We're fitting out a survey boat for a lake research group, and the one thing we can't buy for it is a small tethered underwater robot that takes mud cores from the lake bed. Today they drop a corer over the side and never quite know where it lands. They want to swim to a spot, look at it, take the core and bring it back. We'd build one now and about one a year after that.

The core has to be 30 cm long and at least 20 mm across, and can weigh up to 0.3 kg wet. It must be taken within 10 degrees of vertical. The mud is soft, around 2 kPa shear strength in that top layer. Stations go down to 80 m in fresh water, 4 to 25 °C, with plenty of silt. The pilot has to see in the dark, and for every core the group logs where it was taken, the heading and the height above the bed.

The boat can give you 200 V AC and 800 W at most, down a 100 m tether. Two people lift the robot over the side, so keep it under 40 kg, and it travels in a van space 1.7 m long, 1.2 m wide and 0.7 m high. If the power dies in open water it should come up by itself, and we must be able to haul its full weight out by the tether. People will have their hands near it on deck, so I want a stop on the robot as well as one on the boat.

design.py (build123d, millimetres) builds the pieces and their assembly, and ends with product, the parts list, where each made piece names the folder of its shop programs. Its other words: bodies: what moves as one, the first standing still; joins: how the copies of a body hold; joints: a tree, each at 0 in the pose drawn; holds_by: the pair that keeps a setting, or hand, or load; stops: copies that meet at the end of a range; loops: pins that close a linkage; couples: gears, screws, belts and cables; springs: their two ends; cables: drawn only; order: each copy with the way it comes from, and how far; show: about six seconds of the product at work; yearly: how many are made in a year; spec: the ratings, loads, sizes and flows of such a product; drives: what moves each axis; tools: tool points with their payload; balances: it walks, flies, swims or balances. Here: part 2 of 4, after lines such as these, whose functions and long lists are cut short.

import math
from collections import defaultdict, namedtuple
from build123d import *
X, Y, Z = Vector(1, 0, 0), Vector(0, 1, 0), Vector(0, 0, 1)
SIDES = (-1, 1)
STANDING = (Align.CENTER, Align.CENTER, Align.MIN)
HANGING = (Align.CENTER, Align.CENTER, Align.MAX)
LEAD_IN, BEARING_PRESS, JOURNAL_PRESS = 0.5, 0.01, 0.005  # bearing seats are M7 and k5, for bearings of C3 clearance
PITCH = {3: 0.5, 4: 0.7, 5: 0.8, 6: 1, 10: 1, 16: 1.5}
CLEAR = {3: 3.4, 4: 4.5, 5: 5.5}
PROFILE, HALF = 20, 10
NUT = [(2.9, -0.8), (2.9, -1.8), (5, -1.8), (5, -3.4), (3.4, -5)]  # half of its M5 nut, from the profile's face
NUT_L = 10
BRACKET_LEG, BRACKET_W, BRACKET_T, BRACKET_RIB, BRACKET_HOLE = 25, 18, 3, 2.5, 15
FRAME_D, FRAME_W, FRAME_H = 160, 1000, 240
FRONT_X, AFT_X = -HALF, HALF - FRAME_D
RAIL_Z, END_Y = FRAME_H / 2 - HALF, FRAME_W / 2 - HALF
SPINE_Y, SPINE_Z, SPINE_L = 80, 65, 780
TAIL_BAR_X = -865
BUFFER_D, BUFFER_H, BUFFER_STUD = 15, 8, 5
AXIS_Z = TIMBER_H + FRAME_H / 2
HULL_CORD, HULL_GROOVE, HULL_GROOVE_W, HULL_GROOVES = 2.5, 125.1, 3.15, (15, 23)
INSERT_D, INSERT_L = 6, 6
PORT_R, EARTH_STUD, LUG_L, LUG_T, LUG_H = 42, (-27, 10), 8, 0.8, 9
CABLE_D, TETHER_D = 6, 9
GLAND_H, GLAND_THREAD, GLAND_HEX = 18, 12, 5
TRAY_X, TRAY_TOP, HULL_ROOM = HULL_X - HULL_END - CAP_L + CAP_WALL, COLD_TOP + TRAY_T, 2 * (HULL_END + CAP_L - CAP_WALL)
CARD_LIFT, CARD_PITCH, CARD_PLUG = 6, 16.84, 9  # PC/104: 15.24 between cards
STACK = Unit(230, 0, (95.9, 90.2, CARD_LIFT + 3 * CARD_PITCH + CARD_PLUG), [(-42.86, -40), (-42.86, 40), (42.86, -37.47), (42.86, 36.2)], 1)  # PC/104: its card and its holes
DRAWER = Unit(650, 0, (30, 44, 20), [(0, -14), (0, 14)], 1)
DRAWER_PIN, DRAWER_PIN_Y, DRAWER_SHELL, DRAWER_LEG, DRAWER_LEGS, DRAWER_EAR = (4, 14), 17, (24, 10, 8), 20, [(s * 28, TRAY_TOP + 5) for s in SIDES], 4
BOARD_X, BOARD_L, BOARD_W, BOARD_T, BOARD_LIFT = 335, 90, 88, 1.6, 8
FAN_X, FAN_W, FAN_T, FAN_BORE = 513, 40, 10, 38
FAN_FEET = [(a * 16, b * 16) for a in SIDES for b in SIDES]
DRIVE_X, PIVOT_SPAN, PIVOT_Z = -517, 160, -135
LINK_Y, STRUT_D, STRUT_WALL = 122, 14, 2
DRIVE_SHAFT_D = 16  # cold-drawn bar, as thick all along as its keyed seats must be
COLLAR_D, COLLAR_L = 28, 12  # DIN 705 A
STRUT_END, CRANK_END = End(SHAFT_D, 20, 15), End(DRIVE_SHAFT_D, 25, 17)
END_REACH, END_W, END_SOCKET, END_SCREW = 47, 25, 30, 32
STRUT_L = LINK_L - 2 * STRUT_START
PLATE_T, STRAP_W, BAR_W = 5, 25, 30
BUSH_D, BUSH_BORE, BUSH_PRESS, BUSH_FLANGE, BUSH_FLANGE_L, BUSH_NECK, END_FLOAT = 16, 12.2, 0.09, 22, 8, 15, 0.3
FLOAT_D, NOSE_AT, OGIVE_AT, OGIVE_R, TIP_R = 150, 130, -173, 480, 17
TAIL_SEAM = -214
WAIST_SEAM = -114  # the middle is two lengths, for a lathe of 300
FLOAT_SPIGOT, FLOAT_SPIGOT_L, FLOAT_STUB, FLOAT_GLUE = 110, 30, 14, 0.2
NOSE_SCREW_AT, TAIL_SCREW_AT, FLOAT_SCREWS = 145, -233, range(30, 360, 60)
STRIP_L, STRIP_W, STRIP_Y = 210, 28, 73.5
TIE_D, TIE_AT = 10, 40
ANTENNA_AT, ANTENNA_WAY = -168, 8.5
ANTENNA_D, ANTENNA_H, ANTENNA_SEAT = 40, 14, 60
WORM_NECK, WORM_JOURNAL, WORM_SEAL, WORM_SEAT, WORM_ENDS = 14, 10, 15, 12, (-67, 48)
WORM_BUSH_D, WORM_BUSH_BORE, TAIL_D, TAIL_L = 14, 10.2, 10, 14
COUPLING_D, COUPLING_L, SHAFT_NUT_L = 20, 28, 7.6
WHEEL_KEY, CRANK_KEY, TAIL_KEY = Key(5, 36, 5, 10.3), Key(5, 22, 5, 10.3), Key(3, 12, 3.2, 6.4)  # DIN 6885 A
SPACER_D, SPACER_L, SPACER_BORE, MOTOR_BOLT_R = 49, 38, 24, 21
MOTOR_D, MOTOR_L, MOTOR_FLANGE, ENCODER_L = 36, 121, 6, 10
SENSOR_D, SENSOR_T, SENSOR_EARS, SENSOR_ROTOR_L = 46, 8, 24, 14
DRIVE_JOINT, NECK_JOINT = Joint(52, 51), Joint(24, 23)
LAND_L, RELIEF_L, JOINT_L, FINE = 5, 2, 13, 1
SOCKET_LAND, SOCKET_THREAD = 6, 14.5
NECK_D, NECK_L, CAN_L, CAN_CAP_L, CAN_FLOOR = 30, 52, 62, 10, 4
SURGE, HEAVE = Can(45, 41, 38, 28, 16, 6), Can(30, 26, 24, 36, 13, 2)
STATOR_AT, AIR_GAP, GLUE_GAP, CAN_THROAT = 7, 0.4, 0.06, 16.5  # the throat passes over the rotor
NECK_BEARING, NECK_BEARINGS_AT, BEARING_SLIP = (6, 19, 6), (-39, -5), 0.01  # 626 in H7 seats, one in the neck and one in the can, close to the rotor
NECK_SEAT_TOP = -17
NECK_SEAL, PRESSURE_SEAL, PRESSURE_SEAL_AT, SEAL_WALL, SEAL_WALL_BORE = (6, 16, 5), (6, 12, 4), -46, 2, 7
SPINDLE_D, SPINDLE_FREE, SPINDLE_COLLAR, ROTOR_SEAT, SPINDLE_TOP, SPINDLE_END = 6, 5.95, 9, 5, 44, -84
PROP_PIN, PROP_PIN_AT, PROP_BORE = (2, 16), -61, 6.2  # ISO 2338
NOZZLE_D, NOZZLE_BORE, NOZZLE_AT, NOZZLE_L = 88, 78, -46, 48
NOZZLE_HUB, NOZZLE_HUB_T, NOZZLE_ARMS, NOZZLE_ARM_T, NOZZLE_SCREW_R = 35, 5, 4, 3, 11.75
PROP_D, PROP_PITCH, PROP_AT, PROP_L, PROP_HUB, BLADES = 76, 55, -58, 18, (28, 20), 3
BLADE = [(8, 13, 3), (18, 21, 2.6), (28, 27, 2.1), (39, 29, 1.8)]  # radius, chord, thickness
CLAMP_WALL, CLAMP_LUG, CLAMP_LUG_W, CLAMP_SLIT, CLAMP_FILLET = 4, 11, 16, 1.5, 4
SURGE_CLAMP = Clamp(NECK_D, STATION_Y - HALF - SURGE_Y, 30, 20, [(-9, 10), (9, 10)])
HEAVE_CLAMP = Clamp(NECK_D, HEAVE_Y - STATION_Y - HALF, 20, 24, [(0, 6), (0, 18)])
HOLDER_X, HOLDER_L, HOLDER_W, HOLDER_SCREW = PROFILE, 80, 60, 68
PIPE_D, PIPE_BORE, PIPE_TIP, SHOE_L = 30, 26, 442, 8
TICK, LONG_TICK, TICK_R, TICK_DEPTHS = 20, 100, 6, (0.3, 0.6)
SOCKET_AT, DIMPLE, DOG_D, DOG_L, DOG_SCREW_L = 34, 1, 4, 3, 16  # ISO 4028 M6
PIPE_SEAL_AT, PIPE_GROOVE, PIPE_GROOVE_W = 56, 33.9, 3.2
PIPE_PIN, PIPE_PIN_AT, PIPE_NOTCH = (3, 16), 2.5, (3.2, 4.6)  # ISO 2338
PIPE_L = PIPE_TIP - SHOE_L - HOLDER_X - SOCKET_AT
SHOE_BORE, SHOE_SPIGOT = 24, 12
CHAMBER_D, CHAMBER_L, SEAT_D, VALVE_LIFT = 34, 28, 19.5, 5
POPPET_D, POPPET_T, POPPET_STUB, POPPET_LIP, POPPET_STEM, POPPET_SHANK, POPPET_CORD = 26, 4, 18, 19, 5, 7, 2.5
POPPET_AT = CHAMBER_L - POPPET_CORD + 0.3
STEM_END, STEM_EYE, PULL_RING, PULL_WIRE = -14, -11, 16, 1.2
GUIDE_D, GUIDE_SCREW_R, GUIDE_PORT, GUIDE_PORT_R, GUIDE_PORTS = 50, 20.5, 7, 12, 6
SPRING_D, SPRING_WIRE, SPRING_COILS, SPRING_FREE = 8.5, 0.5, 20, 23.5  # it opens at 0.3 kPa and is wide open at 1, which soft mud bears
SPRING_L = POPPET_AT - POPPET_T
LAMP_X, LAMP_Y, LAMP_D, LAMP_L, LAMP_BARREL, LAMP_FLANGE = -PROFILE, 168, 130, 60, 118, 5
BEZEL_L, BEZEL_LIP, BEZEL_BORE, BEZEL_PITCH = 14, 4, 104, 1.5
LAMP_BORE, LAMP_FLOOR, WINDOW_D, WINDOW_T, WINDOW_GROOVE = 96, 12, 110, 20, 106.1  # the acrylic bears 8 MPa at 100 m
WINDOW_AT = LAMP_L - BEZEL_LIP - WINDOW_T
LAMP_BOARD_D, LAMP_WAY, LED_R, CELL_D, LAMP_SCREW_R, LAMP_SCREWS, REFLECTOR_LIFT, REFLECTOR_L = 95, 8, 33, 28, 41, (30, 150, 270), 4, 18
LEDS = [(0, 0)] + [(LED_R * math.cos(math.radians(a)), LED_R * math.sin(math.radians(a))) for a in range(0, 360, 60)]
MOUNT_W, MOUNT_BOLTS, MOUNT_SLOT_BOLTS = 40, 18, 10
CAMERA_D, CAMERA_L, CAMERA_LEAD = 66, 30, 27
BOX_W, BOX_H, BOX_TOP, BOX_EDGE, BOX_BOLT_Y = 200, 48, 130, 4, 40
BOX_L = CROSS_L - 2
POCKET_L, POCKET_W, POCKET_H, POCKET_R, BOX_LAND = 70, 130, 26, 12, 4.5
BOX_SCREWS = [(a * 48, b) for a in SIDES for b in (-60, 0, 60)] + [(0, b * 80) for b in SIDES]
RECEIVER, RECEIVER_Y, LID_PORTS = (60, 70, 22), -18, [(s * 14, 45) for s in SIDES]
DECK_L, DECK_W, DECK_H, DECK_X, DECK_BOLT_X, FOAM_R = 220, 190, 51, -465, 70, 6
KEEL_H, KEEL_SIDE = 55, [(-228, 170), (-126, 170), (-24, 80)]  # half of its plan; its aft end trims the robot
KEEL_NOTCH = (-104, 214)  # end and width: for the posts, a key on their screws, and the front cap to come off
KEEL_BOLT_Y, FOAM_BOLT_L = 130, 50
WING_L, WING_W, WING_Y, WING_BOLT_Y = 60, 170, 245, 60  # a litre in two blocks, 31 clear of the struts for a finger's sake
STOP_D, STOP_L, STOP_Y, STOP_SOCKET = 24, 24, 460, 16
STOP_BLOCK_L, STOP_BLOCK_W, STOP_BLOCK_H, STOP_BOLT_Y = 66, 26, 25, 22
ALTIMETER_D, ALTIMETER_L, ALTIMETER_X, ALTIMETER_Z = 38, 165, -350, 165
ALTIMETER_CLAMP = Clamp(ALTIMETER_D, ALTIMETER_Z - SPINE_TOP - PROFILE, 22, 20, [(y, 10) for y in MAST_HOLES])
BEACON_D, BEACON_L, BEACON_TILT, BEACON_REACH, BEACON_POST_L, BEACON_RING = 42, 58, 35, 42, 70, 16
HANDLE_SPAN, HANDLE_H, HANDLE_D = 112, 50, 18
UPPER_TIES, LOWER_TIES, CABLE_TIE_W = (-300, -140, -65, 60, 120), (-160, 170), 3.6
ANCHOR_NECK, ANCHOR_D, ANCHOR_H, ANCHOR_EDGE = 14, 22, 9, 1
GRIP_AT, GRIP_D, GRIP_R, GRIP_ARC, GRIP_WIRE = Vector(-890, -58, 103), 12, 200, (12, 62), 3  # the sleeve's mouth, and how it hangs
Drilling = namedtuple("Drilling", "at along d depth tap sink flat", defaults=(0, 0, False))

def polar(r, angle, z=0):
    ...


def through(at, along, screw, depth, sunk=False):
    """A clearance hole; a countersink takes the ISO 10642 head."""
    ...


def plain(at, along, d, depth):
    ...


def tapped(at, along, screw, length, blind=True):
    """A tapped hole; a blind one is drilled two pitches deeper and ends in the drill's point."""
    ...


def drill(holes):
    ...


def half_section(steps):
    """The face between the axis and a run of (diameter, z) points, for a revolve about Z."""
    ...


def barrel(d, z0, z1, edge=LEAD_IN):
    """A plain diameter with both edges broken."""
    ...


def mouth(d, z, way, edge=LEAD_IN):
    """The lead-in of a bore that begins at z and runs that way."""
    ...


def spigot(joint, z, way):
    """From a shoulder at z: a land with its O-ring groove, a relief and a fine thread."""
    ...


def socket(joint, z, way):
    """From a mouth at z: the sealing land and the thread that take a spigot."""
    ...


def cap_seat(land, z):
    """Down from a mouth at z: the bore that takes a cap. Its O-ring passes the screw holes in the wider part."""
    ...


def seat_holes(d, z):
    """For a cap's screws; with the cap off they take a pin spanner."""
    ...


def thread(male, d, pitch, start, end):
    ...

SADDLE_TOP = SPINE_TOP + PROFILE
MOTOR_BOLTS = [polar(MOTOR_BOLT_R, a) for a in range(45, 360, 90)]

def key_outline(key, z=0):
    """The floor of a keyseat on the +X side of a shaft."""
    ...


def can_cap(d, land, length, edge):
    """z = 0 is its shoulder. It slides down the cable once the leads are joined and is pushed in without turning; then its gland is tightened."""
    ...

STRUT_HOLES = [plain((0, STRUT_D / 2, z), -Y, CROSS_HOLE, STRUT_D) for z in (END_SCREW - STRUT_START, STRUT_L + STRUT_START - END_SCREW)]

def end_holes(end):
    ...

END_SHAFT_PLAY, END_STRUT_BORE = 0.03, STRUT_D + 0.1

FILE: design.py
def make_strut():
    with BuildPart() as part:
        with BuildSketch():
            Circle(STRUT_D / 2)
            Circle(STRUT_D / 2 - STRUT_WALL, mode=Mode.SUBTRACT)
        extrude(amount=STRUT_L)
        drill(STRUT_HOLES)
    return part.part


def end_block(end):
    """Z is the pivot, X the strut. Two screws draw the slit shut on the shaft; the strut is bonded in, and pinned by a third."""
    bore = end.shaft + END_SHAFT_PLAY
    with BuildPart() as part:
        with Locations((-end.tail, 0, 0)):
            Box(end.tail + END_REACH, END_W, end.t, align=(Align.MIN, Align.CENTER, Align.CENTER))
        revolve(half_section(mouth(bore, -end.t / 2, 1) + mouth(bore, end.t / 2, -1)[::-1]), Axis.Z, mode=Mode.SUBTRACT)
        drill([Drilling(X * END_REACH, -X, END_STRUT_BORE, END_SOCKET, 0, END_STRUT_BORE + 1, True)] + end_holes(end))
        Box(end.tail, CLAMP_SLIT, end.t, align=(Align.MAX, Align.CENTER, Align.CENTER), mode=Mode.SUBTRACT)
    return part.part


def make_strut_end():
    return end_block(STRUT_END)


def make_crank_end():
    """A stouter strut end that is keyed to the drive shaft as well."""
    with BuildPart() as part:
        add(end_block(CRANK_END))
        Box(CRANK_KEY.roof, CRANK_KEY.w, CRANK_END.t, align=(Align.MIN, Align.CENTER, Align.CENTER), mode=Mode.SUBTRACT)
    return part.part


# ======== Float: rigid closed-cell pressure foam, painted; Z is its axis, X is across ========
TIP_AT = OGIVE_AT - math.sqrt((OGIVE_R - TIP_R) ** 2 - (OGIVE_R - FLOAT_D / 2) ** 2)


def float_radius(z):
    if z > NOSE_AT:
        return math.sqrt((FLOAT_D / 2) ** 2 - (z - NOSE_AT) ** 2)
    return FLOAT_D / 2 - OGIVE_R + math.sqrt(OGIVE_R ** 2 - min(z - OGIVE_AT, 0) ** 2)


def float_outline(z0, z1):
    """The half section of the float between two stations."""
    r, blend = FLOAT_D / 2, OGIVE_AT + (TIP_AT - OGIVE_AT) * OGIVE_R / (OGIVE_R - TIP_R)
    with BuildSketch(Plane.XZ) as sketch:
        with BuildLine():
            RadiusArc((0, TIP_AT - TIP_R), (float_radius(blend), blend), -TIP_R)
            RadiusArc((float_radius(blend), blend), (r, OGIVE_AT), -OGIVE_R)
            Line((r, OGIVE_AT), (r, NOSE_AT))
            RadiusArc((r, NOSE_AT), (0, NOSE_AT + r), -r)
            Line((0, NOSE_AT + r), (0, TIP_AT - TIP_R))
        make_face()
        with Locations((0, (z0 + z1) / 2)):
            Rectangle(2 * FLOAT_D, z1 - z0, mode=Mode.INTERSECT)
    return sketch.sketch


def float_spigot(z, way):
    d = FLOAT_SPIGOT - FLOAT_GLUE
    return half_section([(d, z), (d, z + way * (FLOAT_SPIGOT_L - 3)), (d - 4, z + way * (FLOAT_SPIGOT_L - 1))])


def float_socket(z, way):
    return half_section([(FLOAT_SPIGOT, z), (FLOAT_SPIGOT, z + way * FLOAT_SPIGOT_L)])


def float_screw_holes(z, r, d, depth):
    return [Drilling(polar(r, a, z), -polar(1, a), d, depth) for a in FLOAT_SCREWS]


FLOAT_TAIL_HOLES, FLOAT_NOSE_HOLES = (float_screw_holes(z, FLOAT_D / 2, 3.8, 22) for z in (TAIL_SCREW_AT, NOSE_SCREW_AT))
FLOAT_WAIST_HOLES, FLOAT_BARREL_PILOTS = (float_screw_holes(z, FLOAT_SPIGOT / 2, 2.6, 20) for z in (TAIL_SCREW_AT, NOSE_SCREW_AT))
FLOAT_BARREL_WAYS = [plain((STRIP_Y, 0, s * z), -X, d, 2 * STRIP_Y) for z, d in ((PIVOT_SPAN / 2, BUSH_D + 0.5), (TIE_AT, TIE_D + 0.2)) for s in SIDES]
TIE_HOLES = [tapped((0, 0, s * STRIP_Y), Z * -s, 4, 12.5) for s in SIDES]
ANTENNA_HOLES = [plain((0, FLOAT_D / 2, ANTENNA_AT), -Y, ANTENNA_D + FLOAT_GLUE, FLOAT_D / 2 - ANTENNA_SEAT), *(plain((0, s * FLOAT_D / 2, ANTENNA_AT), Y * -s, ANTENNA_WAY, FLOAT_D / 2) for s in SIDES)]


def make_float_tail():
    with BuildPart() as part:
        revolve(float_outline(TIP_AT - FLOAT_D, TAIL_SEAM), Axis.Z)
        revolve(float_socket(TAIL_SEAM, -1), Axis.Z, mode=Mode.SUBTRACT)
        drill(FLOAT_TAIL_HOLES)
    return part.part


def make_float_waist():
    with BuildPart() as part:
        revolve(float_outline(TAIL_SEAM, WAIST_SEAM), Axis.Z)
        revolve(float_spigot(TAIL_SEAM, -1), Axis.Z)
        revolve(float_spigot(WAIST_SEAM, 1) & half_section([(FLOAT_D, WAIST_SEAM), (FLOAT_D, WAIST_SEAM + FLOAT_STUB)]), Axis.Z)
        drill(FLOAT_WAIST_HOLES + ANTENNA_HOLES)
    return part.part


def make_float_barrel():
    with BuildPart() as part:
        revolve(float_outline(WAIST_SEAM, NOSE_AT), Axis.Z)
        revolve(float_spigot(NOSE_AT, 1), Axis.Z)
        revolve(half_section([(FLOAT_SPIGOT, WAIST_SEAM), (FLOAT_SPIGOT, WAIST_SEAM + FLOAT_STUB + 1)]), Axis.Z, mode=Mode.SUBTRACT)
        with Locations(*((s * (STRIP_Y + 2), 0, 0) for s in SIDES)):
            Box(4, 2 * STRIP_W, STRIP_L + 2, mode=Mode.SUBTRACT)
        drill(FLOAT_BARREL_PILOTS + FLOAT_BARREL_WAYS)
    return part.part


def make_float_nose():
    with BuildPart() as part:
        revolve(float_outline(NOSE_AT, NOSE_AT + FLOAT_D), Axis.Z)
        revolve(float_socket(NOSE_AT, 1), Axis.Z, mode=Mode.SUBTRACT)
        drill(FLOAT_NOSE_HOLES)
    return part.part


def make_float_tie():
    with BuildPart() as part:
        revolve(half_section(barrel(TIE_D, -STRIP_Y, STRIP_Y)), Axis.Z)
        drill(TIE_HOLES)
    return part.part


# ======== Thrusters ========
BEARINGS_TOP, BEARING_SEAT = NECK_BEARINGS_AT[1] + NECK_BEARING[2], NECK_BEARING[1] + BEARING_SLIP
CAN_SHOULDER = BEARINGS_TOP + 0.1
NOZZLE_SCREWS = [polar(NOZZLE_SCREW_R, a) for a in (45, 225)]
NECK_HOLES = [tapped(p - Z * NECK_L, Z, 3, 6) for p in NOZZLE_SCREWS]
PROP_END = PROP_AT - PROP_L
SPINDLE_THREAD = thread(True, 4, PITCH[4], SPINDLE_END, PROP_END - 1.3)
COLLAR_SPAN = (NECK_BEARINGS_AT[0] + NECK_BEARING[2], NECK_BEARINGS_AT[1])
SEAL_WALL_AT = PRESSURE_SEAL_AT + PRESSURE_SEAL[2]
SPINDLE_LANDS = [(SPINDLE_FREE, PROP_END, NECK_BEARINGS_AT[0]), (SPINDLE_D + JOURNAL_PRESS, NECK_BEARINGS_AT[0], COLLAR_SPAN[0]),
                 (SPINDLE_D + JOURNAL_PRESS, COLLAR_SPAN[1], BEARINGS_TOP), (SPINDLE_FREE, BEARINGS_TOP, STATOR_AT), (ROTOR_SEAT, STATOR_AT, SPINDLE_TOP)]
PROP_PIN_HOLE = [plain((SPINDLE_D / 2, 0, PROP_PIN_AT), -X, PROP_PIN[0] + 0.1, SPINDLE_D)]


def make_thruster_neck():
    """The outer seal keeps silt out; behind a filling of grease the inner one holds the depth, backed by a wall."""
    (_, seal_d, seal_l), relief = NECK_SEAL, SEAL_WALL_AT + SEAL_WALL
    with BuildPart() as part:
        revolve(half_section(barrel(NECK_D, -NECK_L, 0)), Axis.Z)
        revolve(half_section([*socket(NECK_JOINT, 0, -1), (NECK_JOINT.thread - FINE, NECK_SEAT_TOP), *mouth(BEARING_SEAT, NECK_SEAT_TOP, -1, 0.3), (BEARING_SEAT, NECK_BEARINGS_AT[0]),
                              (seal_d - 2, NECK_BEARINGS_AT[0]), (seal_d - 2, relief), (SEAL_WALL_BORE, relief), (SEAL_WALL_BORE, SEAL_WALL_AT), (PRESSURE_SEAL[1], SEAL_WALL_AT),
                              *mouth(PRESSURE_SEAL[1], seal_l - NECK_L, 1)[::-1], (seal_d, seal_l - NECK_L), *mouth(seal_d, -NECK_L, 1, 0.3)[::-1]]), Axis.Z, mode=Mode.SUBTRACT)
        drill(NECK_HOLES)
    return part.part


def spindle_blank(ground=True):
    """Only the journals are at press size. As turned, its lands have 0.2 on their nominal size for grinding."""
    lands = [(d if ground else round(d) + 0.2, z) for d, *ends in SPINDLE_LANDS for z in ends]
    with BuildPart() as part:
        revolve(half_section([(3, SPINDLE_END), (4, SPINDLE_END + 0.5), (4, PROP_END - 1.3), (3, PROP_END - 1.3), (3, PROP_END), *lands[:4], *((SPINDLE_COLLAR, z) for z in COLLAR_SPAN),
                              *lands[4:-1], (lands[-1][0], SPINDLE_TOP - (lands[-1][0] - ROTOR_SEAT + 1) / 2), (ROTOR_SEAT - 1, SPINDLE_TOP)]), Axis.Z)
    return part.part


def make_thruster_shaft():
    """Hardened under the seals. The propeller's washer is clamped on its end shoulder, and the rotor is bonded against the other."""
    with BuildPart() as part:
        add(spindle_blank())
        drill(PROP_PIN_HOLE)
    return part.part


def make_bearing_spacer():
    """Lies between the outer rings, as the shaft's collar does between the inner ones."""
    with BuildPart() as part:
        add(ring(CAN_THROAT, NECK_BEARING[1] - 0.1, COLLAR_SPAN[1] - COLLAR_SPAN[0]))
    return part.part


def motor_can(can):
    """Its spigot screws into the neck, seats the upper bearing and shuts both in; the stator is bonded on a shoulder."""
    seat = can.stator_d + GLUE_GAP
    with BuildPart() as part:
        revolve(half_section([*spigot(NECK_JOINT, 0, -1)[::-1], *barrel(can.d, 0, CAN_L, 0.3)]), Axis.Z)
        revolve(half_section([*mouth(BEARING_SEAT, -JOINT_L, 1, 0.3), (BEARING_SEAT, CAN_SHOULDER), (CAN_THROAT, CAN_SHOULDER), (CAN_THROAT, CAN_FLOOR), (seat - 3, CAN_FLOOR),
                              (seat - 3, STATOR_AT), (seat, STATOR_AT), *mouth(seat, CAN_L - SOCKET_THREAD, -1)[::-1], *cap_seat(can.land, CAN_L)[::-1]]), Axis.Z, mode=Mode.SUBTRACT)
        drill(seat_holes(can.d, CAN_L))
    return part.part


def make_surge_can():
    return motor_can(SURGE)


def make_heave_can():
    return motor_can(HEAVE)


def make_surge_cap():
    return can_cap(SURGE.d, SURGE.land, CAN_CAP_L, SURGE.edge)


def make_heave_cap():
    return can_cap(HEAVE.d, HEAVE.land, CAN_CAP_L, HEAVE.edge)


def make_nozzle():
    outer, inner, end = NOZZLE_D / 2, NOZZLE_BORE / 2, NOZZLE_AT - NOZZLE_L
    with BuildPart() as part:
        with BuildSketch(Plane.XZ):
            with BuildLine():
                Polyline((inner, NOZZLE_AT - 12), (inner, end + 14), (outer - 3, end), (outer - 0.5, end), (outer, end + 14), (outer, NOZZLE_AT - 1.2))
                ThreePointArc((outer, NOZZLE_AT - 1.2), (outer - 1.2, NOZZLE_AT), (outer - 2.4, NOZZLE_AT - 1.2))
                ThreePointArc((outer - 2.4, NOZZLE_AT - 1.2), (inner + 0.7, NOZZLE_AT - 6.5), (inner, NOZZLE_AT - 12))
            make_face()
        revolve(axis=Axis.Z)
        with BuildSketch(Plane.XY.offset(-NECK_L)):
            Circle(NOZZLE_HUB / 2)
        extrude(amount=NOZZLE_HUB_T, both=True)
        for k in range(NOZZLE_ARMS):
            with BuildSketch(Plane(Z * -NECK_L, Z, polar(1, 360 * k / NOZZLE_ARMS))):
                SlotOverall(2 * NOZZLE_HUB_T - 1, NOZZLE_ARM_T)
            extrude(amount=outer - 1.5)
        drill([plain(Z * -NECK_L, Z, NECK_D + 0.3, NOZZLE_HUB_T), plain(Z * -NECK_L, -Z, SPINDLE_D + 4, NOZZLE_HUB_T)])
        drill([through(p - Z * (NECK_L + NOZZLE_HUB_T), Z, 3, NOZZLE_HUB_T, sunk=True) for p in NOZZLE_SCREWS])
    return part.part


def propeller(hand):
    """Three Kaplan blades of constant pitch. A slot in the hub takes the drive pin; the hub lies between that and the washer, unclamped."""
    with BuildPart() as blade:
        for r, chord, thick in BLADE:
            with BuildSketch(Plane.YZ.offset(r)):
                with Locations((0, PROP_AT - PROP_L / 2)):
                    SlotOverall(chord, thick, rotation=hand * math.degrees(math.atan(PROP_PITCH / (2 * math.pi * r))))
        loft()
        Cylinder(PROP_D / 2, -4 * PROP_AT, mode=Mode.INTERSECT)
    with BuildPart() as part:
        revolve(half_section([(PROP_HUB[1], PROP_END), (PROP_HUB[0], PROP_AT)]), Axis.Z)
        with PolarLocations(0, BLADES):
            add(blade.part)
        drill([plain(Z * PROP_AT, -Z, PROP_BORE, PROP_L)])
        with Locations((0, 0, PROP_PIN_AT - PROP_PIN[0] / 2 - 0.1)):
            Box(PROP_PIN[1] + 0.6, PROP_PIN[0] + 0.3, PROP_L, align=STANDING, mode=Mode.SUBTRACT)
    return part.part


def make_right_propeller():
    return propeller(1)


def make_left_propeller():
    return propeller(-1)


def pinch_y(bore):
    return bore / 2 + CLAMP_WALL + CLAMP_LUG / 2 - 0.5


def clamp_outline(clamp):
    """A ring about the origin, its foot toward -Y and its pinch lug toward +Y."""
    outer = clamp.bore / 2 + CLAMP_WALL
    with BuildSketch() as sketch:
        Circle(outer)
        Rectangle(clamp.foot, clamp.reach, align=(Align.CENTER, Align.MAX))
        Rectangle(CLAMP_LUG_W, outer + CLAMP_LUG, align=(Align.CENTER, Align.MIN))
        fillet([v for v in sketch.vertices() if abs(math.hypot(v.X, v.Y) - outer) < 0.01 and abs(v.Y) > 1], CLAMP_FILLET)
    return sketch.sketch


def clamp_holes(clamp):
    y, z = pinch_y(clamp.bore), clamp.t / 2
    return [through((CLAMP_LUG_W / 2, y, z), -X, 4, CLAMP_LUG_W / 2), tapped((-CLAMP_LUG_W / 2, y, z), X, 4, CLAMP_LUG_W / 2, blind=False),
            *(tapped((u, -clamp.reach, t), Y, 5, 11.5) for u, t in clamp.bolts)]


def ring_clamp(clamp, holes=()):
    with BuildPart() as part:
        extrude(clamp_outline(clamp), clamp.t)
        Cylinder(clamp.bore / 2 + 0.02, clamp.t, align=STANDING, mode=Mode.SUBTRACT)
        Box(CLAMP_SLIT, 2 * clamp.bore, clamp.t, align=(Align.CENTER, Align.MIN, Align.MIN), mode=Mode.SUBTRACT)
        drill([*clamp_holes(clamp), *holes])
    return part.part


HEAVE_CLAMP_WINDOWS = [plain((HEAVE_CLAMP.foot / 2, y, z), -X, 6, HEAVE_CLAMP.foot) for y in (-27, -39) for _, z in HEAVE_CLAMP.bolts]


def make_surge_clamp():
    return ring_clamp(SURGE_CLAMP)


def make_heave_clamp():
    return ring_clamp(HEAVE_CLAMP, HEAVE_CLAMP_WINDOWS)


def make_altimeter_clamp():
    return ring_clamp(ALTIMETER_CLAMP)


# ======== Pipe, holder and core valve: Z is the pipe's axis ========
HOLDER_FACES = (X, Y, -X, -Y)
GUIDE_SCREWS = [polar(GUIDE_SCREW_R, a) for a in (45, 225)]
HOLDER_SIDE_HOLES = ([tapped(n * HOLDER_W / 2 + Z * BRACKET_HOLE, -n, 5, 6.5) for n in HOLDER_FACES]
                     + [tapped(X * s * HOLDER_W / 2 + Z * HOLDER_SCREW, X * -s, 6, (HOLDER_W - PIPE_D) / 2 + 1, blind=False) for s in SIDES])
HOLDER_AFT_HOLES = [tapped(p, Z, 3, 8) for p in GUIDE_SCREWS]
PIPE_DIMPLES = [plain(X * s * PIPE_D / 2 + Z * (HOLDER_SCREW - SOCKET_AT), X * -s, DOG_D + 0.2, DIMPLE) for s in SIDES]
PIPE_TICKS = [(PIPE_L + SHOE_L - t, TICK_DEPTHS[t % LONG_TICK == 0]) for t in range(TICK, PIPE_TIP - HOLDER_X - HOLDER_L - TICK // 2, TICK)]
PIPE_RINGS = PIPE_TICKS + [(0, TICK_DEPTHS[1])]
HOLDER_SOCKET = PIPE_D + 0.2
PIPE_PIN_HOLE = [plain((0, -HOLDER_W / 2, SOCKET_AT + PIPE_PIN_AT), Y, PIPE_PIN[0], (HOLDER_W - PIPE_D) / 2 + 0.5)]
STEM_HOLE = [plain((POPPET_STEM / 2, 0, STEM_EYE - POPPET_AT), -X, 2, POPPET_STEM)]


def make_holder():
    """The pipe bottoms in the socket when its notch has found the pin. The O-ring lies behind the set screws, so that they let no water past the valve."""
    with BuildPart() as part:
        Box(HOLDER_W, HOLDER_W, HOLDER_L, align=STANDING)
        revolve(half_section([*mouth(CHAMBER_D, 0, 1), (CHAMBER_D, CHAMBER_L), (SEAT_D, CHAMBER_L), (SEAT_D, SOCKET_AT), (HOLDER_SOCKET, SOCKET_AT), *mouth(HOLDER_SOCKET, HOLDER_L, -1, 1)[::-1]]),
                Axis.Z, mode=Mode.SUBTRACT)
        with Locations((0, 0, PIPE_SEAL_AT)):
            Cylinder(PIPE_GROOVE / 2, PIPE_GROOVE_W, mode=Mode.SUBTRACT)
        drill(HOLDER_SIDE_HOLES + HOLDER_AFT_HOLES + PIPE_PIN_HOLE)
    return part.part


def make_pipe():
    """The rings are a depth scale from the shoe's edge: one each 20, a deeper one each 100. A half ring leads the aft end into the O-ring."""
    with BuildPart() as part:
        with BuildSketch():
            Circle(PIPE_D / 2)
            Circle(PIPE_BORE / 2, mode=Mode.SUBTRACT)
        extrude(amount=PIPE_L)
        for z, depth in PIPE_RINGS:
            with Locations((0, 0, z)):
                Torus(PIPE_D / 2 + TICK_R - depth, TICK_R, mode=Mode.SUBTRACT)
        drill(PIPE_DIMPLES)
        with BuildSketch(Plane.XZ):
            SlotOverall(2 * PIPE_NOTCH[1], PIPE_NOTCH[0], rotation=90)
        extrude(amount=PIPE_D, mode=Mode.SUBTRACT)
    return part.part


def make_cutting_shoe():
    """Bevelled to its cutting edge; its bore is under the pipe's, so that the core slides free."""
    d = PIPE_BORE - 0.2
    with BuildPart() as part:
        revolve(half_section([(d - 0.6, -SHOE_SPIGOT), (d, 0.5 - SHOE_SPIGOT), (d, 0), (PIPE_D, 0), (PIPE_D, 2), (SHOE_BORE + 0.6, SHOE_L)]), Axis.Z)
        Cylinder(SHOE_BORE / 2, 4 * SHOE_SPIGOT, mode=Mode.SUBTRACT)
    return part.part


def make_valve_poppet():
    """z = 0 is the face behind its O-ring, which a lip keeps on; the shank's shoulder is the open stop. A ring in its stem lifts it to let air in when the pipe is drawn."""
    shoulder = VALVE_LIFT - POPPET_AT
    with BuildPart() as part:
        revolve(half_section([(POPPET_STEM - 1.1, STEM_END - POPPET_AT), (POPPET_STEM - 0.1, STEM_END - POPPET_AT + 0.5), (POPPET_STEM - 0.1, shoulder), (POPPET_SHANK, shoulder), (POPPET_SHANK, -POPPET_T),
                              *barrel(POPPET_D, -POPPET_T, 0), (POPPET_STUB, 0), (POPPET_STUB, POPPET_CORD), (POPPET_LIP, POPPET_CORD), (POPPET_LIP, POPPET_CORD + 0.8),
                              (POPPET_LIP - 2, POPPET_CORD + 1.8)]), Axis.Z)
        drill(STEM_HOLE)
    return part.part


GUIDE_BORE = [plain((0, 0, PLATE_T), -Z, POPPET_STEM, PLATE_T)]
GUIDE_HOLES = [through(p + Z * PLATE_T, -Z, 3, PLATE_T) for p in GUIDE_SCREWS]


def make_valve_guide():
    with BuildPart() as part:
        with BuildSketch():
            Circle(GUIDE_D / 2)
            with PolarLocations(GUIDE_PORT_R, GUIDE_PORTS):
                Circle(GUIDE_PORT / 2, mode=Mode.SUBTRACT)
        extrude(amount=PLATE_T)
        drill(GUIDE_BORE + GUIDE_HOLES)
    return part.part


def make_valve_spring():
    return ring(SPRING_D - 2 * SPRING_WIRE, SPRING_D, SPRING_L)


# ======== Lamp ========
LAMP_FRONT, LAMP_PORT = LAMP_L - BEZEL_LIP, polar(LAMP_SCREW_R, 90)
BEZEL_AT = LAMP_L - BEZEL_L
LAMP_BACK_HOLES = [tapped((s * MOUNT_BOLTS, 0, 0), Z, 5, 6.5) for s in SIDES]

LAMP_HOLES = LAMP_BACK_HOLES + [tapped(LAMP_PORT, Z, 10, LAMP_FLOOR, blind=False)] + [tapped(polar(LAMP_SCREW_R, a, LAMP_FLOOR), -Z, 3, 7.5) for a in LAMP_SCREWS]
LAMP_THREAD = thread(True, LAMP_BARREL, BEZEL_PITCH, LAMP_FRONT, BEZEL_AT)
BEZEL_THREAD = thread(False, LAMP_BARREL, BEZEL_PITCH, BEZEL_AT, LAMP_FRONT - 3.15)


def make_lamp_body():
    relief = LAMP_BARREL - 2.4
    with BuildPart() as part:
        revolve(half_section([*barrel(LAMP_D, 0, LAMP_FLANGE, 1), (LAMP_BARREL, LAMP_FLANGE), (LAMP_BARREL, BEZEL_AT - 3.15), (relief, BEZEL_AT - 3.15), (relief, BEZEL_AT), (LAMP_BARREL, BEZEL_AT),
                              (LAMP_BARREL, LAMP_FRONT - 1), (LAMP_BARREL - 2, LAMP_FRONT)]), Axis.Z)
        revolve(half_section([(LAMP_BORE, LAMP_FLOOR), (LAMP_BORE, WINDOW_AT), (WINDOW_D, WINDOW_AT), (WINDOW_D, LAMP_FRONT - 1.5), (WINDOW_D + 1, LAMP_FRONT)]), Axis.Z, mode=Mode.SUBTRACT)
        drill(LAMP_HOLES)
    return part.part


def make_lamp_window():
    d, (low, high) = WINDOW_D - 0.2, ((WINDOW_T + s * HULL_GROOVE_W) / 2 for s in SIDES)
    with BuildPart() as part:
        revolve(half_section([*barrel(d, 0, WINDOW_T)[:2], (d, low), (WINDOW_GROOVE, low), (WINDOW_GROOVE, high), (d, high), *barrel(d, 0, WINDOW_T)[2:]]), Axis.Z)
    return part.part


def make_lamp_bezel():
    relief = LAMP_FRONT - 3.15
    with BuildPart() as part:
        revolve(half_section(barrel(LAMP_D, BEZEL_AT, LAMP_L, 1)), Axis.Z)
        revolve(half_section([(LAMP_BARREL, BEZEL_AT), (LAMP_BARREL, relief), (LAMP_BARREL + 0.6, relief), (LAMP_BARREL + 0.6, LAMP_FRONT), (BEZEL_BORE, LAMP_FRONT),
                              *mouth(BEZEL_BORE, LAMP_L, -1, 2)[::-1]]), Axis.Z, mode=Mode.SUBTRACT)
    return part.part


def make_lamp_board():
    with BuildPart() as part:
        Cylinder(LAMP_BOARD_D / 2, BOARD_T, align=STANDING)
        drill([plain(polar(LAMP_SCREW_R, a), Z, 3.2, BOARD_T) for a in LAMP_SCREWS] + [plain(LAMP_PORT, Z, LAMP_WAY, BOARD_T)])
    return part.part


def make_mount_plate():
    """Carries the lamp or the camera at its origin, from a centre post at +X."""
    post = LAMP_Y - SPINE_Y
    with BuildPart() as part:
        with BuildSketch():
            with Locations((post + HALF, 0)):
                RectangleRounded(post + MOUNT_BOLTS + PROFILE, MOUNT_W, 4, align=(Align.MAX, Align.CENTER))
            with Locations(*((s * MOUNT_BOLTS, 0) for s in SIDES), *((post, s * MOUNT_SLOT_BOLTS) for s in SIDES)):
                Circle(CLEAR[5] / 2, mode=Mode.SUBTRACT)
        extrude(amount=PLATE_T)
    return part.part


# ======== Deck ========
BOX_BOTTOM, BOX_CORD_DEPTH, BOX_GROOVE_W = BOX_TOP - BOX_H, 1.9, 3.2
BOX_LID_TAPS = [tapped((u, v, 0), Z, 4, 12.5) for u, v in BOX_SCREWS]
BOX_RAIL_TAPS = [tapped((-BOX_L / 2, s * BOX_BOLT_Y, RAIL_Z - BOX_BOTTOM), X, 5, 11.5) for s in SIDES]
LID_HOLES = [tapped((*p, 0), Z, 10, PLATE_T, blind=False) for p in LID_PORTS]


def box_seal_line(grow=0):
    with BuildSketch() as sketch:
        RectangleRounded(POCKET_L + 2 * (BOX_LAND + grow), POCKET_W + 2 * (BOX_LAND + grow), POCKET_R + BOX_LAND + grow)
    return sketch.sketch


def make_receiver_box():
    """Open below, at z = 0. It holds the compass and the satellite receiver, whose antenna is on the float."""
    with BuildPart() as part:
        with BuildSketch():
            RectangleRounded(BOX_L, BOX_W, 6)
        extrude(amount=BOX_H)
        fillet(part.faces().sort_by(Axis.Z)[-1].edges(), BOX_EDGE)
        with BuildSketch():
            RectangleRounded(POCKET_L, POCKET_W, POCKET_R)
        extrude(amount=POCKET_H, mode=Mode.SUBTRACT)
        extrude(box_seal_line(BOX_GROOVE_W / 2) - box_seal_line(-BOX_GROOVE_W / 2), BOX_CORD_DEPTH, dir=Z, mode=Mode.SUBTRACT)
        drill(BOX_LID_TAPS + BOX_RAIL_TAPS)
    return part.part


def make_receiver_lid():
    with BuildPart() as part:
        with BuildSketch():
            RectangleRounded(BOX_L, BOX_W, 6)
        extrude(amount=PLATE_T)
        drill([through((u, v, 0), Z, 4, PLATE_T) for u, v in BOX_SCREWS] + LID_HOLES)
    return part.part


def foam_bolts(spots, height):
    """Through holes, with a recess for the washer and head of an M5 bolt."""
    return [h for x, y in spots for h in (plain((x, y, height), -Z, 6, height), plain((x, y, height), -Z, 16, height - FOAM_SEAT))]


FOAM_SEAT = FOAM_BOLT_L - 6.2
DECK_BOLTS = [(s * DECK_BOLT_X, s * SPINE_Y) for s in SIDES]
KEEL_BOLTS = [(AFT_X, s * KEEL_BOLT_Y) for s in SIDES]
WING_BOLTS = [(0, s * WING_BOLT_Y) for s in SIDES]
STOP_BLOCK_HOLES = [plain(Z * STOP_BLOCK_H, -Z, STOP_D - 3.8, STOP_SOCKET), *(through((0, s * STOP_BOLT_Y, STOP_BLOCK_H), -Z, 5, STOP_BLOCK_H) for s in SIDES)]


def deck_outline():
    with BuildSketch() as sketch:
        RectangleRounded(DECK_L, DECK_W, FOAM_R)
    return sketch.sketch


def keel_outline():
    with BuildSketch() as sketch:
        Polygon(*((x, -y) for x, y in KEEL_SIDE), *KEEL_SIDE[::-1], align=None)
        with Locations((KEEL_NOTCH[0], 0)):
            Rectangle(FRAME_D, KEEL_NOTCH[1], align=(Align.MAX, Align.CENTER), mode=Mode.SUBTRACT)
        fillet(sketch.vertices(), 2 * FOAM_R)
    return sketch.sketch


def make_deck_foam():
    with BuildPart() as part:
        extrude(deck_outline(), DECK_H)
        drill(foam_bolts(DECK_BOLTS, DECK_H))
    return part.part


def make_wing_foam():
    with BuildPart() as part:
        with BuildSketch():
            RectangleRounded(WING_L, WING_W, FOAM_R)
        extrude(amount=DECK_H)
        drill(foam_bolts(WING_BOLTS, DECK_H))
    return part.part


def make_stop_block():
    """z = 0 lies on the rail; the stop switch is glued into its top."""
    with BuildPart() as part:
        with BuildSketch():
            RectangleRounded(STOP_BLOCK_W, STOP_BLOCK_L, 4)
        extrude(amount=STOP_BLOCK_H)
        chamfer(part.faces().sort_by(Axis.Z)[-1].edges(), 1)
        drill(STOP_BLOCK_HOLES)
    return part.part


def make_keel_foam():
    with BuildPart() as part:
        extrude(keel_outline(), KEEL_H)
        drill(foam_bolts(KEEL_BOLTS, KEEL_H))
    return part.part


def make_beacon_clamp():
    """A pinch ring whose lug lies against the post's side and is set to any tilt by its one screw."""
    outer, y = BEACON_D / 2 + CLAMP_WALL, pinch_y(BEACON_D)
    with BuildPart() as part:
        with BuildSketch():
            Circle(outer)
            Rectangle(PLATE_T, BEACON_REACH + 8, align=(Align.CENTER, Align.MAX))
            Rectangle(CLAMP_LUG_W, outer + CLAMP_LUG, align=(Align.CENTER, Align.MIN))
            Circle(BEACON_D / 2 + 0.02, mode=Mode.SUBTRACT)
            Rectangle(CLAMP_SLIT, BEACON_D, align=(Align.CENTER, Align.MIN), mode=Mode.SUBTRACT)
        extrude(amount=BEACON_RING / 2, both=True)
        drill([through((CLAMP_LUG_W / 2, y, 0), -X, 4, CLAMP_LUG_W), through((PLATE_T / 2, -BEACON_REACH, 0), -X, 5, PLATE_T)])
    return part.part


def make_tether_anchor():
    """A spool, bolted through the tail bar and the rail; its neck bears the cable grip's eye, and its head holds that down."""
    with BuildPart() as part:
        revolve(half_section([(ANCHOR_NECK, 0), (ANCHOR_NECK, GRIP_WIRE), *barrel(ANCHOR_D, GRIP_WIRE, ANCHOR_H, ANCHOR_EDGE)]), Axis.Z)
        drill([through((0, 0, 0), Z, 5, ANCHOR_H)])
    return part.part


# ======== Bought parts ========
def ring(bore, d, length):
    with BuildPart() as part:
        Cylinder(d / 2, length, align=STANDING)
        Cylinder(bore / 2, length, align=STANDING, mode=Mode.SUBTRACT)
    return part.part


def hexagon(flats, z=0):
    with BuildSketch(Plane.XY.offset(z)) as sketch:
        RegularPolygon(flats / 2, 6, major_radius=False)
    return sketch.sketch


def make_screw(kind, d, length):
    """ISO 4762 cap, ISO 7380 button, ISO 10642 countersunk, ISO 4026 set or pan-head tapping screw."""
    cap = {3: 5.5, 4: 7, 5: 8.5}.get(d, 0)
    head, key = {"cap": ([(d, 0), (cap, 0), (cap, 0.9 * d), (0.9 * cap, d)], {3: 2.5, 4: 3, 5: 4}.get(d)),
                 "button": ([(d, 0), (1.9 * d, 0), (1.9 * d, 0.08 * d), (1.55 * d, 0.35 * d), (0.85 * d, 0.55 * d)], {3: 2, 4: 2.5, 5: 3}.get(d)),
                 "sunk": ([(d, -0.62 * d), (2.24 * d, 0)], {3: 2, 4: 2.5}.get(d)),
                 "set": ([(d, 0)], d / 2),
                 "tapping": ([(d, 0), (1.9 * d, 0), (1.9 * d, 0.45 * d), (1.3 * d, 0.8 * d)], 2)}[kind]
    with BuildPart() as part:
        revolve(half_section([(0.78 * d, -length), (d, 0.12 * d - length), *head]), Axis.Z)
        extrude(hexagon(key, head[-1][1]), -0.45 * d, mode=Mode.SUBTRACT)
    return part.part


def make_nut(d, flats, height, collar=0):
    with BuildPart() as part:
        extrude(hexagon(flats), height)
        if collar:
            Cylinder(0.47 * flats, collar, align=STANDING)
        Cylinder(d / 2, 4 * height, mode=Mode.SUBTRACT)
    return part.part


def make_dog_screw():
    with BuildPart() as part:
        add(make_screw("set", 6, DOG_SCREW_L - DOG_L))
        with Locations((0, 0, -DOG_SCREW_L)):
            Cylinder(DOG_D / 2, DOG_L, align=STANDING)
    return part.part


def make_shaft_nut():
    with BuildPart() as part:
        add(ring(WORM_SEAT, 21, SHAFT_NUT_L))
        with PolarLocations(10.5, 4):
            Box(3, 3, SHAFT_NUT_L, align=STANDING, mode=Mode.SUBTRACT)
    return part.part


COLLAR_TAP = [tapped((COLLAR_D / 2, 0, COLLAR_L / 2), -X, 6, COLLAR_D / 2 - DRIVE_SHAFT_D / 2 + 1, blind=False)]


def make_shaft_collar():
    with BuildPart() as part:
        add(ring(DRIVE_SHAFT_D + 0.02, COLLAR_D, COLLAR_L))
        drill(COLLAR_TAP)
    return part.part


def make_slot_nut():
    """z = 0 is the profile's face; it slides along X."""
    with BuildPart() as part:
        with BuildSketch(Plane.YZ):
            Polygon(*NUT[::-1], *((-u, v) for u, v in NUT), align=None)
        extrude(amount=NUT_L / 2, both=True)
        Cylinder(2.5, PROFILE, mode=Mode.SUBTRACT)
    return part.part


def make_bracket():
    """Die-cast corner bracket; its legs run along X and Y."""
    with BuildPart() as part:
        with BuildSketch():
            with BuildLine():
                Polyline((BRACKET_T, BRACKET_LEG), (0, BRACKET_LEG), (0, 0), (BRACKET_LEG, 0), (BRACKET_LEG, BRACKET_T))
                RadiusArc((BRACKET_LEG, BRACKET_T), (BRACKET_T, BRACKET_LEG), -1.4 * BRACKET_LEG)
            make_face()
        extrude(amount=BRACKET_W / 2, both=True)
        with Locations((BRACKET_T, BRACKET_T, 0)):
            Box(BRACKET_LEG, BRACKET_LEG, BRACKET_W - 2 * BRACKET_RIB, align=(Align.MIN, Align.MIN, Align.CENTER), mode=Mode.SUBTRACT)
        for leg, normal in ((X, Y), (Y, X)):
            with BuildSketch(Plane(leg * (HALF + BRACKET_HOLE) / 2, leg, normal)):
                SlotCenterToCenter(BRACKET_HOLE - HALF, CLEAR[5])
            extrude(amount=BRACKET_T, mode=Mode.SUBTRACT)
    return part.part


def make_o_ring(bore, cord):
    with BuildPart() as part:
        Torus((bore + cord) / 2, cord / 2)
    return part.part


def make_box_seal():
    path = box_seal_line().wire()
    with BuildPart() as part:
        with BuildSketch(Plane(path @ 0, z_dir=path % 0)):
            Circle(HULL_CORD / 2)
        sweep(path=path)
    return part.part


def make_lip_seal(bore, d, length):
    """Its lip is drawn 0.1 into the shaft, and its rubber case 0.1 into the bore."""
    with BuildPart() as part:
        Cylinder(d / 2 + 0.1, length, align=STANDING)
        revolve(half_section([(bore + 2, 0), (bore - 0.2, 0.3 * length), (bore - 0.2, 0.5 * length), (bore + 2, length)]), Axis.Z, mode=Mode.SUBTRACT)
    return part.part


def make_bearing_ring(size, inner):
    bore, d, width = size
    split = bore + 0.32 * (d - bore)
    return ring(bore, split, width) if inner else ring(split + 0.1, d, width)


def make_penetrator(screw, cable, height, tip=0):
    """z = 0 seals on the wall. Without a cable it is a plug or a sensor."""
    flats = screw + 3
    with BuildPart() as part:
        Cylinder(screw / 2, GLAND_THREAD, align=HANGING)
        extrude(hexagon(flats), GLAND_HEX)
        revolve(half_section([(flats - 1, GLAND_HEX), (flats - 1, height - 3), (flats - 4, height)]), Axis.Z)
        if tip:
            Cylinder(screw / 2 - 1.5, tip, align=HANGING)
        if cable:
            Cylinder(cable / 2 + 0.05, 4 * height, mode=Mode.SUBTRACT)
    return part.part


def make_bulkhead(connector):
    """A wet-mate socket; z = 0 seals on the wall, and its nose is threaded for the plug's locking sleeve."""
    with BuildPart() as part:
        Cylinder(connector.screw / 2, GLAND_THREAD, align=HANGING)
        extrude(hexagon(connector.screw + 3), GLAND_HEX)
        Cylinder(connector.nose / 2, connector.height, align=STANDING)
    return part.part


def make_plug(connector):
    """Moulded on its cable; z = 0 is the mouth of its locking sleeve."""
    depth = connector.height - GLAND_HEX + 1
    with BuildPart() as part:
        revolve(half_section([*barrel(connector.sleeve, 0, depth + 4), (connector.nose, depth + 4), (connector.cable + 2, connector.length)]), Axis.Z)
        Cylinder(connector.nose / 2, depth, align=STANDING, mode=Mode.SUBTRACT)
    return part.part


def make_drawer_plug():
    """Its two guide pins find the socket before its contacts do."""
    (length, _, height), (d, reach) = DRAWER.size, DRAWER_PIN
    with BuildPart() as part:
        add(make_unit(DRAWER))
        with Locations(Plane((length / 2, 0, height / 2), Y, X)):
            Box(*DRAWER_SHELL, align=STANDING)
            with Locations(*((s * DRAWER_PIN_Y, 0) for s in SIDES)):
                Cylinder(d / 2, reach - d, align=STANDING)
                with Locations((0, 0, reach - d)):
                    Cone(d / 2, 0.4, d, align=STANDING)
    return part.part


def make_drawer_socket():
    """It stands on two legs on the front cap's inner face, at z = 0."""
    (length, width, height), (d, reach) = DRAWER.size, DRAWER_PIN
    face, middle = HULL_ROOM - DRAWER.x - length / 2 - 1, TRAY_TOP + height / 2
    with BuildPart() as part:
        with Locations((0, middle, DRAWER_LEG)):
            Box(width, height, face - DRAWER_LEG, align=STANDING)
        with Locations((0, DRAWER_LEGS[0][1], DRAWER_LEG)):
            Box(2 * DRAWER_LEGS[1][0], 8, DRAWER_EAR, align=STANDING)
        with Locations(*DRAWER_LEGS):
            Cylinder(4, DRAWER_LEG + DRAWER_EAR, align=STANDING)
        with Locations((0, middle, face)):
            Box(*(size + 0.4 for size in DRAWER_SHELL), align=HANGING, mode=Mode.SUBTRACT)
        drill([Drilling(Vector(s * DRAWER_PIN_Y, middle, face), -Z, d + 0.2, reach, 0, 2 * d, True) for s in SIDES] + [through((*p, 0), Z, 4, DRAWER_LEG + DRAWER_EAR) for p in DRAWER_LEGS])
    return part.part


def make_pressure_seal():
    """A PTFE U-cup, open to the water. Its thin lips are drawn 0.2 into the shaft and the bore, and its heel is tight; the spring between them is left out"""
    bore, d, length = PRESSURE_SEAL
    with BuildPart() as part:
        revolve(half_section([(d - 0.2, 0), (d + 0.4, 0.8), (d + 0.2, length / 2), (d + 0.2, length)]), Axis.Z)
        revolve(half_section([(bore + 0.2, 0), (SPINDLE_FREE - 0.4, 0.8), (bore + 0.2, length / 2), (bore + 0.2, length)]), Axis.Z, mode=Mode.SUBTRACT)
        add(ring(bore + 1.2, d - 1, length - 1), mode=Mode.SUBTRACT)
    return part.part


def make_pin(d, length):
    with BuildPart() as part:
        revolve(half_section(barrel(d, 0, length, 0.1 * d)), Axis.Z)
    return part.part


def make_angle_sensor():
    """A potted ring with two ears; z = 0 lies on the gear case."""
    with BuildPart() as part:
        with BuildSketch():
            Circle(SENSOR_D / 2)
            SlotCenterToCenter(2 * SENSOR_EARS, 10)
            Circle(COLLAR_D / 2 + 0.5, mode=Mode.SUBTRACT)
        extrude(amount=SENSOR_T)
        drill([through((s * SENSOR_EARS, 0, 0), Z, 3, SENSOR_T) for s in SIDES])
    return part.part


ROTOR_TAP = [tapped((COLLAR_D / 2, 0, SENSOR_ROTOR_L - 4), -X, 6, COLLAR_D / 2 - DRIVE_SHAFT_D / 2 + 1, blind=False)]


def make_angle_rotor():
    """The sensor's magnet ring, which is also the shaft's collar on that side."""
    with BuildPart() as part:
        add(ring(DRIVE_SHAFT_D + 0.02, COLLAR_D, SENSOR_ROTOR_L))
        drill(ROTOR_TAP)
    return part.part


def make_insert():
    with BuildPart() as part:
        Cylinder(INSERT_D / 2, INSERT_L, align=HANGING)
        Cylinder(2.5, INSERT_L, align=HANGING, mode=Mode.SUBTRACT)
    return part.part


def make_buffer():
    with BuildPart() as part:
        Cylinder(BUFFER_D / 2, BUFFER_H, align=STANDING)
        fillet(part.edges().sort_by(Axis.Z)[-1], 1.5)
        Cylinder(2.5, BUFFER_STUD, align=HANGING)
    return part.part


def make_antenna():
    with BuildPart() as part:
        Cylinder(ANTENNA_D / 2, ANTENNA_H, align=STANDING)
        chamfer(part.edges().sort_by(Axis.Z)[-1], 2)
    return part.part


def on_grip(angle):
    """A point on the axis of the grip's sleeve, where that slopes so steeply."""
    up = lambda a: Z.rotate(Axis.Y, -a)
    return GRIP_AT + (up(angle) - up(GRIP_ARC[0])) * GRIP_R


ANCHOR_AT = Vector(TAIL_BAR_X, -SPINE_Y, SADDLE_TOP)


def make_cable_grip():
    """A braided sleeve that closes on the tether as it is pulled, with a wire eye round the anchor at the origin."""
    start, middle, end = (on_grip(a) - ANCHOR_AT for a in (GRIP_ARC[0], sum(GRIP_ARC) / 2, GRIP_ARC[1]))
    eye, eye_r = Z * GRIP_WIRE / 2, (ANCHOR_NECK + GRIP_WIRE) / 2 + 0.2
    ferrule = on_grip(GRIP_ARC[0] + 2) - ANCHOR_AT - Y * GRIP_D / 2
    throat = eye + Vector(ferrule.X, ferrule.Y).normalized() * eye_r
    with BuildPart() as part:
        with BuildLine() as path:
            ThreePointArc(start, middle, end)
        with BuildSketch(Plane(start, z_dir=path.line % 0)):
            Circle(GRIP_D / 2)
            Circle(TETHER_D / 2, mode=Mode.SUBTRACT)
        sweep(path=path.line)
        with Locations(eye):
            Torus(eye_r, GRIP_WIRE / 2)
        with Locations(Plane(throat, z_dir=ferrule - throat)):
            Cylinder(GRIP_WIRE / 2 - 0.3, (ferrule - throat).length, align=STANDING)
    return part.part


def make_stator(can):
    return ring(can.rotor_d + 2 * AIR_GAP, can.stator_d, can.stator_l)


def make_rotor(can):
    return ring(ROTOR_SEAT + 0.04, can.rotor_d, can.stator_l)


def make_gearmotor():
    """Flange, strain-wave head, motor and encoder."""
    with BuildPart() as part:
        revolve(half_section([(SPACER_BORE - 0.04, -2), (SPACER_BORE - 0.04, 0), (SPACER_D, 0), (SPACER_D, MOTOR_FLANGE), (MOTOR_D, MOTOR_FLANGE), (MOTOR_D, 40), (MOTOR_D - 3, 40),
                              (MOTOR_D - 3, MOTOR_L - ENCODER_L), (MOTOR_D - 6, MOTOR_L - ENCODER_L), (MOTOR_D - 6, MOTOR_L)]), Axis.Z)
        drill([through(p, Z, 3, MOTOR_FLANGE) for p in MOTOR_BOLTS] + [plain(Z * -2, Z, 16, 3), plain(Z * -2, Z, TAIL_D + 0.06, 22)])
    return part.part


def make_gearmotor_output():
    with BuildPart() as part:
        revolve(half_section(barrel(TAIL_D, -TAIL_L - 2, 19.95)), Axis.Z)
        extrude(key_outline(TAIL_KEY, -TAIL_L / 2 - 2), TAIL_KEY.w)
    return part.part


def make_key(key):
    with BuildPart() as part:
        extrude(key_outline(key), key.w)
    return part.part


def unit_taps(unit):
    return [tapped((u, v, 0), Z, 3, 6.5, blind=False) for u, v in unit.feet]


def make_unit(unit, ribs=0):
    """A cased unit with tapped feet; ribs are its fins, fuses or terminals."""
    length, width, height = unit.size
    with BuildPart() as part:
        Box(length, width, height, align=STANDING)
        chamfer(part.edges().filter_by(Axis.Z), 1.5)
        if ribs:
            with Locations((0, 0, height)):
                with GridLocations(1, width / (ribs + 1), 1, ribs):
                    Box(length, 2, 4, align=HANGING, mode=Mode.SUBTRACT)
        drill(unit_taps(unit))
    return part.part


def make_computer():
    """Four PC/104 cards on pillars, with the bus header and the plugs at both ends."""
    length, width, height = STACK.size
    with BuildPart() as part:
        with Locations(*((0, 0, CARD_LIFT + CARD_PITCH * k) for k in range(4))):
            Box(length, width, BOARD_T, align=STANDING)
            Box(30, 30, 5, align=STANDING)
            with GridLocations(length - 8, 1, 2, 1):
                Box(8, 64, CARD_PLUG, align=STANDING)
        with Locations((16 - length / 2, 0, CARD_LIFT)):
            Box(10, 64, 3 * CARD_PITCH, align=STANDING)
        with Locations(*STACK.feet):
            Cylinder(3, height - CARD_PLUG + BOARD_T, align=STANDING)
        drill(unit_taps(STACK))
    return part.part


def make_fan():
    """Frame, spokes and hub; the blades are left out"""
    with BuildPart() as part:
        with BuildSketch():
            RectangleRounded(FAN_W, FAN_W, 3)
            Circle(FAN_BORE / 2, mode=Mode.SUBTRACT)
        extrude(amount=FAN_T)
        Cylinder(FAN_W / 4, FAN_T, align=STANDING)
        with PolarLocations(0, 2, angular_range=180):
            Box(FAN_W - 1, 2.5, 2, align=STANDING)
        drill([through((u, v, 0), Z, 3, FAN_T) for u, v in FAN_FEET])
    return part.part


def make_earth_lug():
    """A ring terminal with its barrel bent up."""
    with BuildPart() as part:
        with BuildSketch():
            with Locations((LUG_L / 2, 0)):
                SlotCenterToCenter(LUG_L, 8)
            Circle(2.15, mode=Mode.SUBTRACT)
        extrude(amount=LUG_T)
        with Locations((LUG_L, 0, 0)):
            Cylinder(2, LUG_H, align=STANDING)
    return part.part


def make_pillar():
    with BuildPart() as part:
        extrude(hexagon(5.5), BOARD_LIFT)
        Cylinder(1.5, 4, align=HANGING)
        drill([plain(Z * BOARD_LIFT, -Z, 3, 6)])
    return part.part


def make_reflector():
    """Seven cells; it stands on three legs over the lamp board."""
    with BuildPart() as part:
        with Locations((0, 0, REFLECTOR_LIFT)):
            Cylinder(LAMP_BORE / 2 - 0.5, REFLECTOR_L, align=STANDING)
            with Locations(*LEDS):
                Cone(5, CELL_D / 2, REFLECTOR_L, align=STANDING, mode=Mode.SUBTRACT)
        for a in LAMP_SCREWS:
            with Locations(polar(LAMP_SCREW_R, a)):
                Cylinder(3.5, REFLECTOR_LIFT, align=STANDING)
            drill([through(polar(LAMP_SCREW_R, a), Z, 3, REFLECTOR_LIFT), plain(polar(LAMP_SCREW_R, a, REFLECTOR_LIFT), Z, 6, REFLECTOR_L)])
    return part.part


def make_camera():
    with BuildPart() as part:
        revolve(half_section(barrel(CAMERA_D, 0, CAMERA_L, 1.5)), Axis.Z)
        with Locations((0, CAMERA_LEAD, 0)):
            Cylinder(5, 12, align=HANGING)
        drill(LAMP_BACK_HOLES)
    return part.part


def make_camera_dome():
    with BuildPart() as part:
        with Locations((0, 0, -12)):
            Sphere(CAMERA_D / 2 - 2)
            Sphere(CAMERA_D / 2 - 6, mode=Mode.SUBTRACT)
        Box(CAMERA_D, CAMERA_D, CAMERA_D, align=STANDING, mode=Mode.INTERSECT)
    return part.part


def make_receiver():
    with BuildPart() as part:
        Box(*RECEIVER[:2], RECEIVER[2] - 6, align=STANDING)
        Box(35, 35, RECEIVER[2], align=STANDING)
    return part.part


def make_altimeter():
    d = ALTIMETER_D
    with BuildPart() as part:
        revolve(half_section([(10, -16), (14, 0), (d - 10, 0), (d, 12), (d, ALTIMETER_L)]), Axis.Z)
    return part.part


def make_altimeter_face():
    with BuildPart() as part:
        Cylinder(ALTIMETER_D / 2 - 2, 5, align=STANDING)
        fillet(part.edges().sort_by(Axis.Z)[-1], 3)
    return part.part


def make_beacon():
    with BuildPart() as part:
        Cylinder(BEACON_D / 2, BEACON_L, align=STANDING)
        fillet(part.edges().sort_by(Axis.Z)[-1], 6)
    return part.part


def make_beacon_plug():
    with BuildPart() as part:
        extrude(hexagon(22), -9)
        revolve(half_section([(14, -9), (9, -24)]), Axis.Z)
    return part.part


def make_stop_switch():
    with BuildPart() as part:
        revolve(half_section([(STOP_D - 4, -STOP_SOCKET), (STOP_D - 4, 0), (STOP_D - 2, 0), (STOP_D - 2, 10), *barrel(STOP_D, 10, STOP_L, 1.5)]), Axis.Z)
    return part.part


def make_cable_tie():
    """Round a rail along Z and the cable that lies on its +Y face."""
    with BuildPart() as part:
        with BuildSketch():
            held = Polygon((-HALF, -HALF), (HALF, -HALF), (HALF, HALF), (2, HALF + CABLE_D), (-2, HALF + CABLE_D), (-HALF, HALF), align=None)
            offset(amount=1)
            with Locations((0, HALF + CABLE_D + 2.5)):
                Rectangle(5, 4)
            add(held, mode=Mode.SUBTRACT)
        extrude(amount=CABLE_TIE_W / 2, both=True)
    return part.part


def make_strut_tie(cable_d=0):
    """Round a strut along Z, and round the cable that lies on its +Y side."""
    with BuildPart() as part:
        with BuildSketch():
            for grow, mode in ((1, Mode.ADD), (0, Mode.SUBTRACT)):
                Circle(STRUT_D / 2 + grow, mode=mode)
                if cable_d:
                    with Locations((0, STRUT_D / 4 + cable_d / 2)):
                        SlotOverall(STRUT_D / 2 + cable_d + 2 * grow, cable_d + 2 * grow + 0.1, rotation=90, mode=mode)
            with Locations((STRUT_D / 2 + 2.5, 0)):
                Rectangle(4, 5)
        extrude(amount=CABLE_TIE_W / 2, both=True)
    return part.part


HANDLE_TAPS = [tapped((s * HANDLE_SPAN / 2, 0, 0), Z, 5, 12, blind=False) for s in SIDES]


def make_handle():
    with BuildPart() as part:
        with BuildSketch(Plane.XZ):
            RectangleRounded(HANDLE_SPAN + 12, 2 * HANDLE_H, 8)
            RectangleRounded(HANDLE_SPAN - 12, 2 * HANDLE_H - 12, 5, mode=Mode.SUBTRACT)
            Rectangle(2 * HANDLE_SPAN, HANDLE_H, align=(Align.CENTER, Align.MIN), mode=Mode.INTERSECT)
        extrude(amount=HANDLE_D / 2, both=True)
        drill(HANDLE_TAPS)
    return part.part


# ======== Where each copy stands, and the order in which it goes there ========
places, bodies, joins = defaultdict(list), defaultdict(list, frame=[]), []
BODY = Pos(0, 0, AXIS_Z)


def at(origin=(0, 0, 0), z=Z, x=None):
    return Location(Plane(origin=Vector(origin), x_dir=x, z_dir=z))
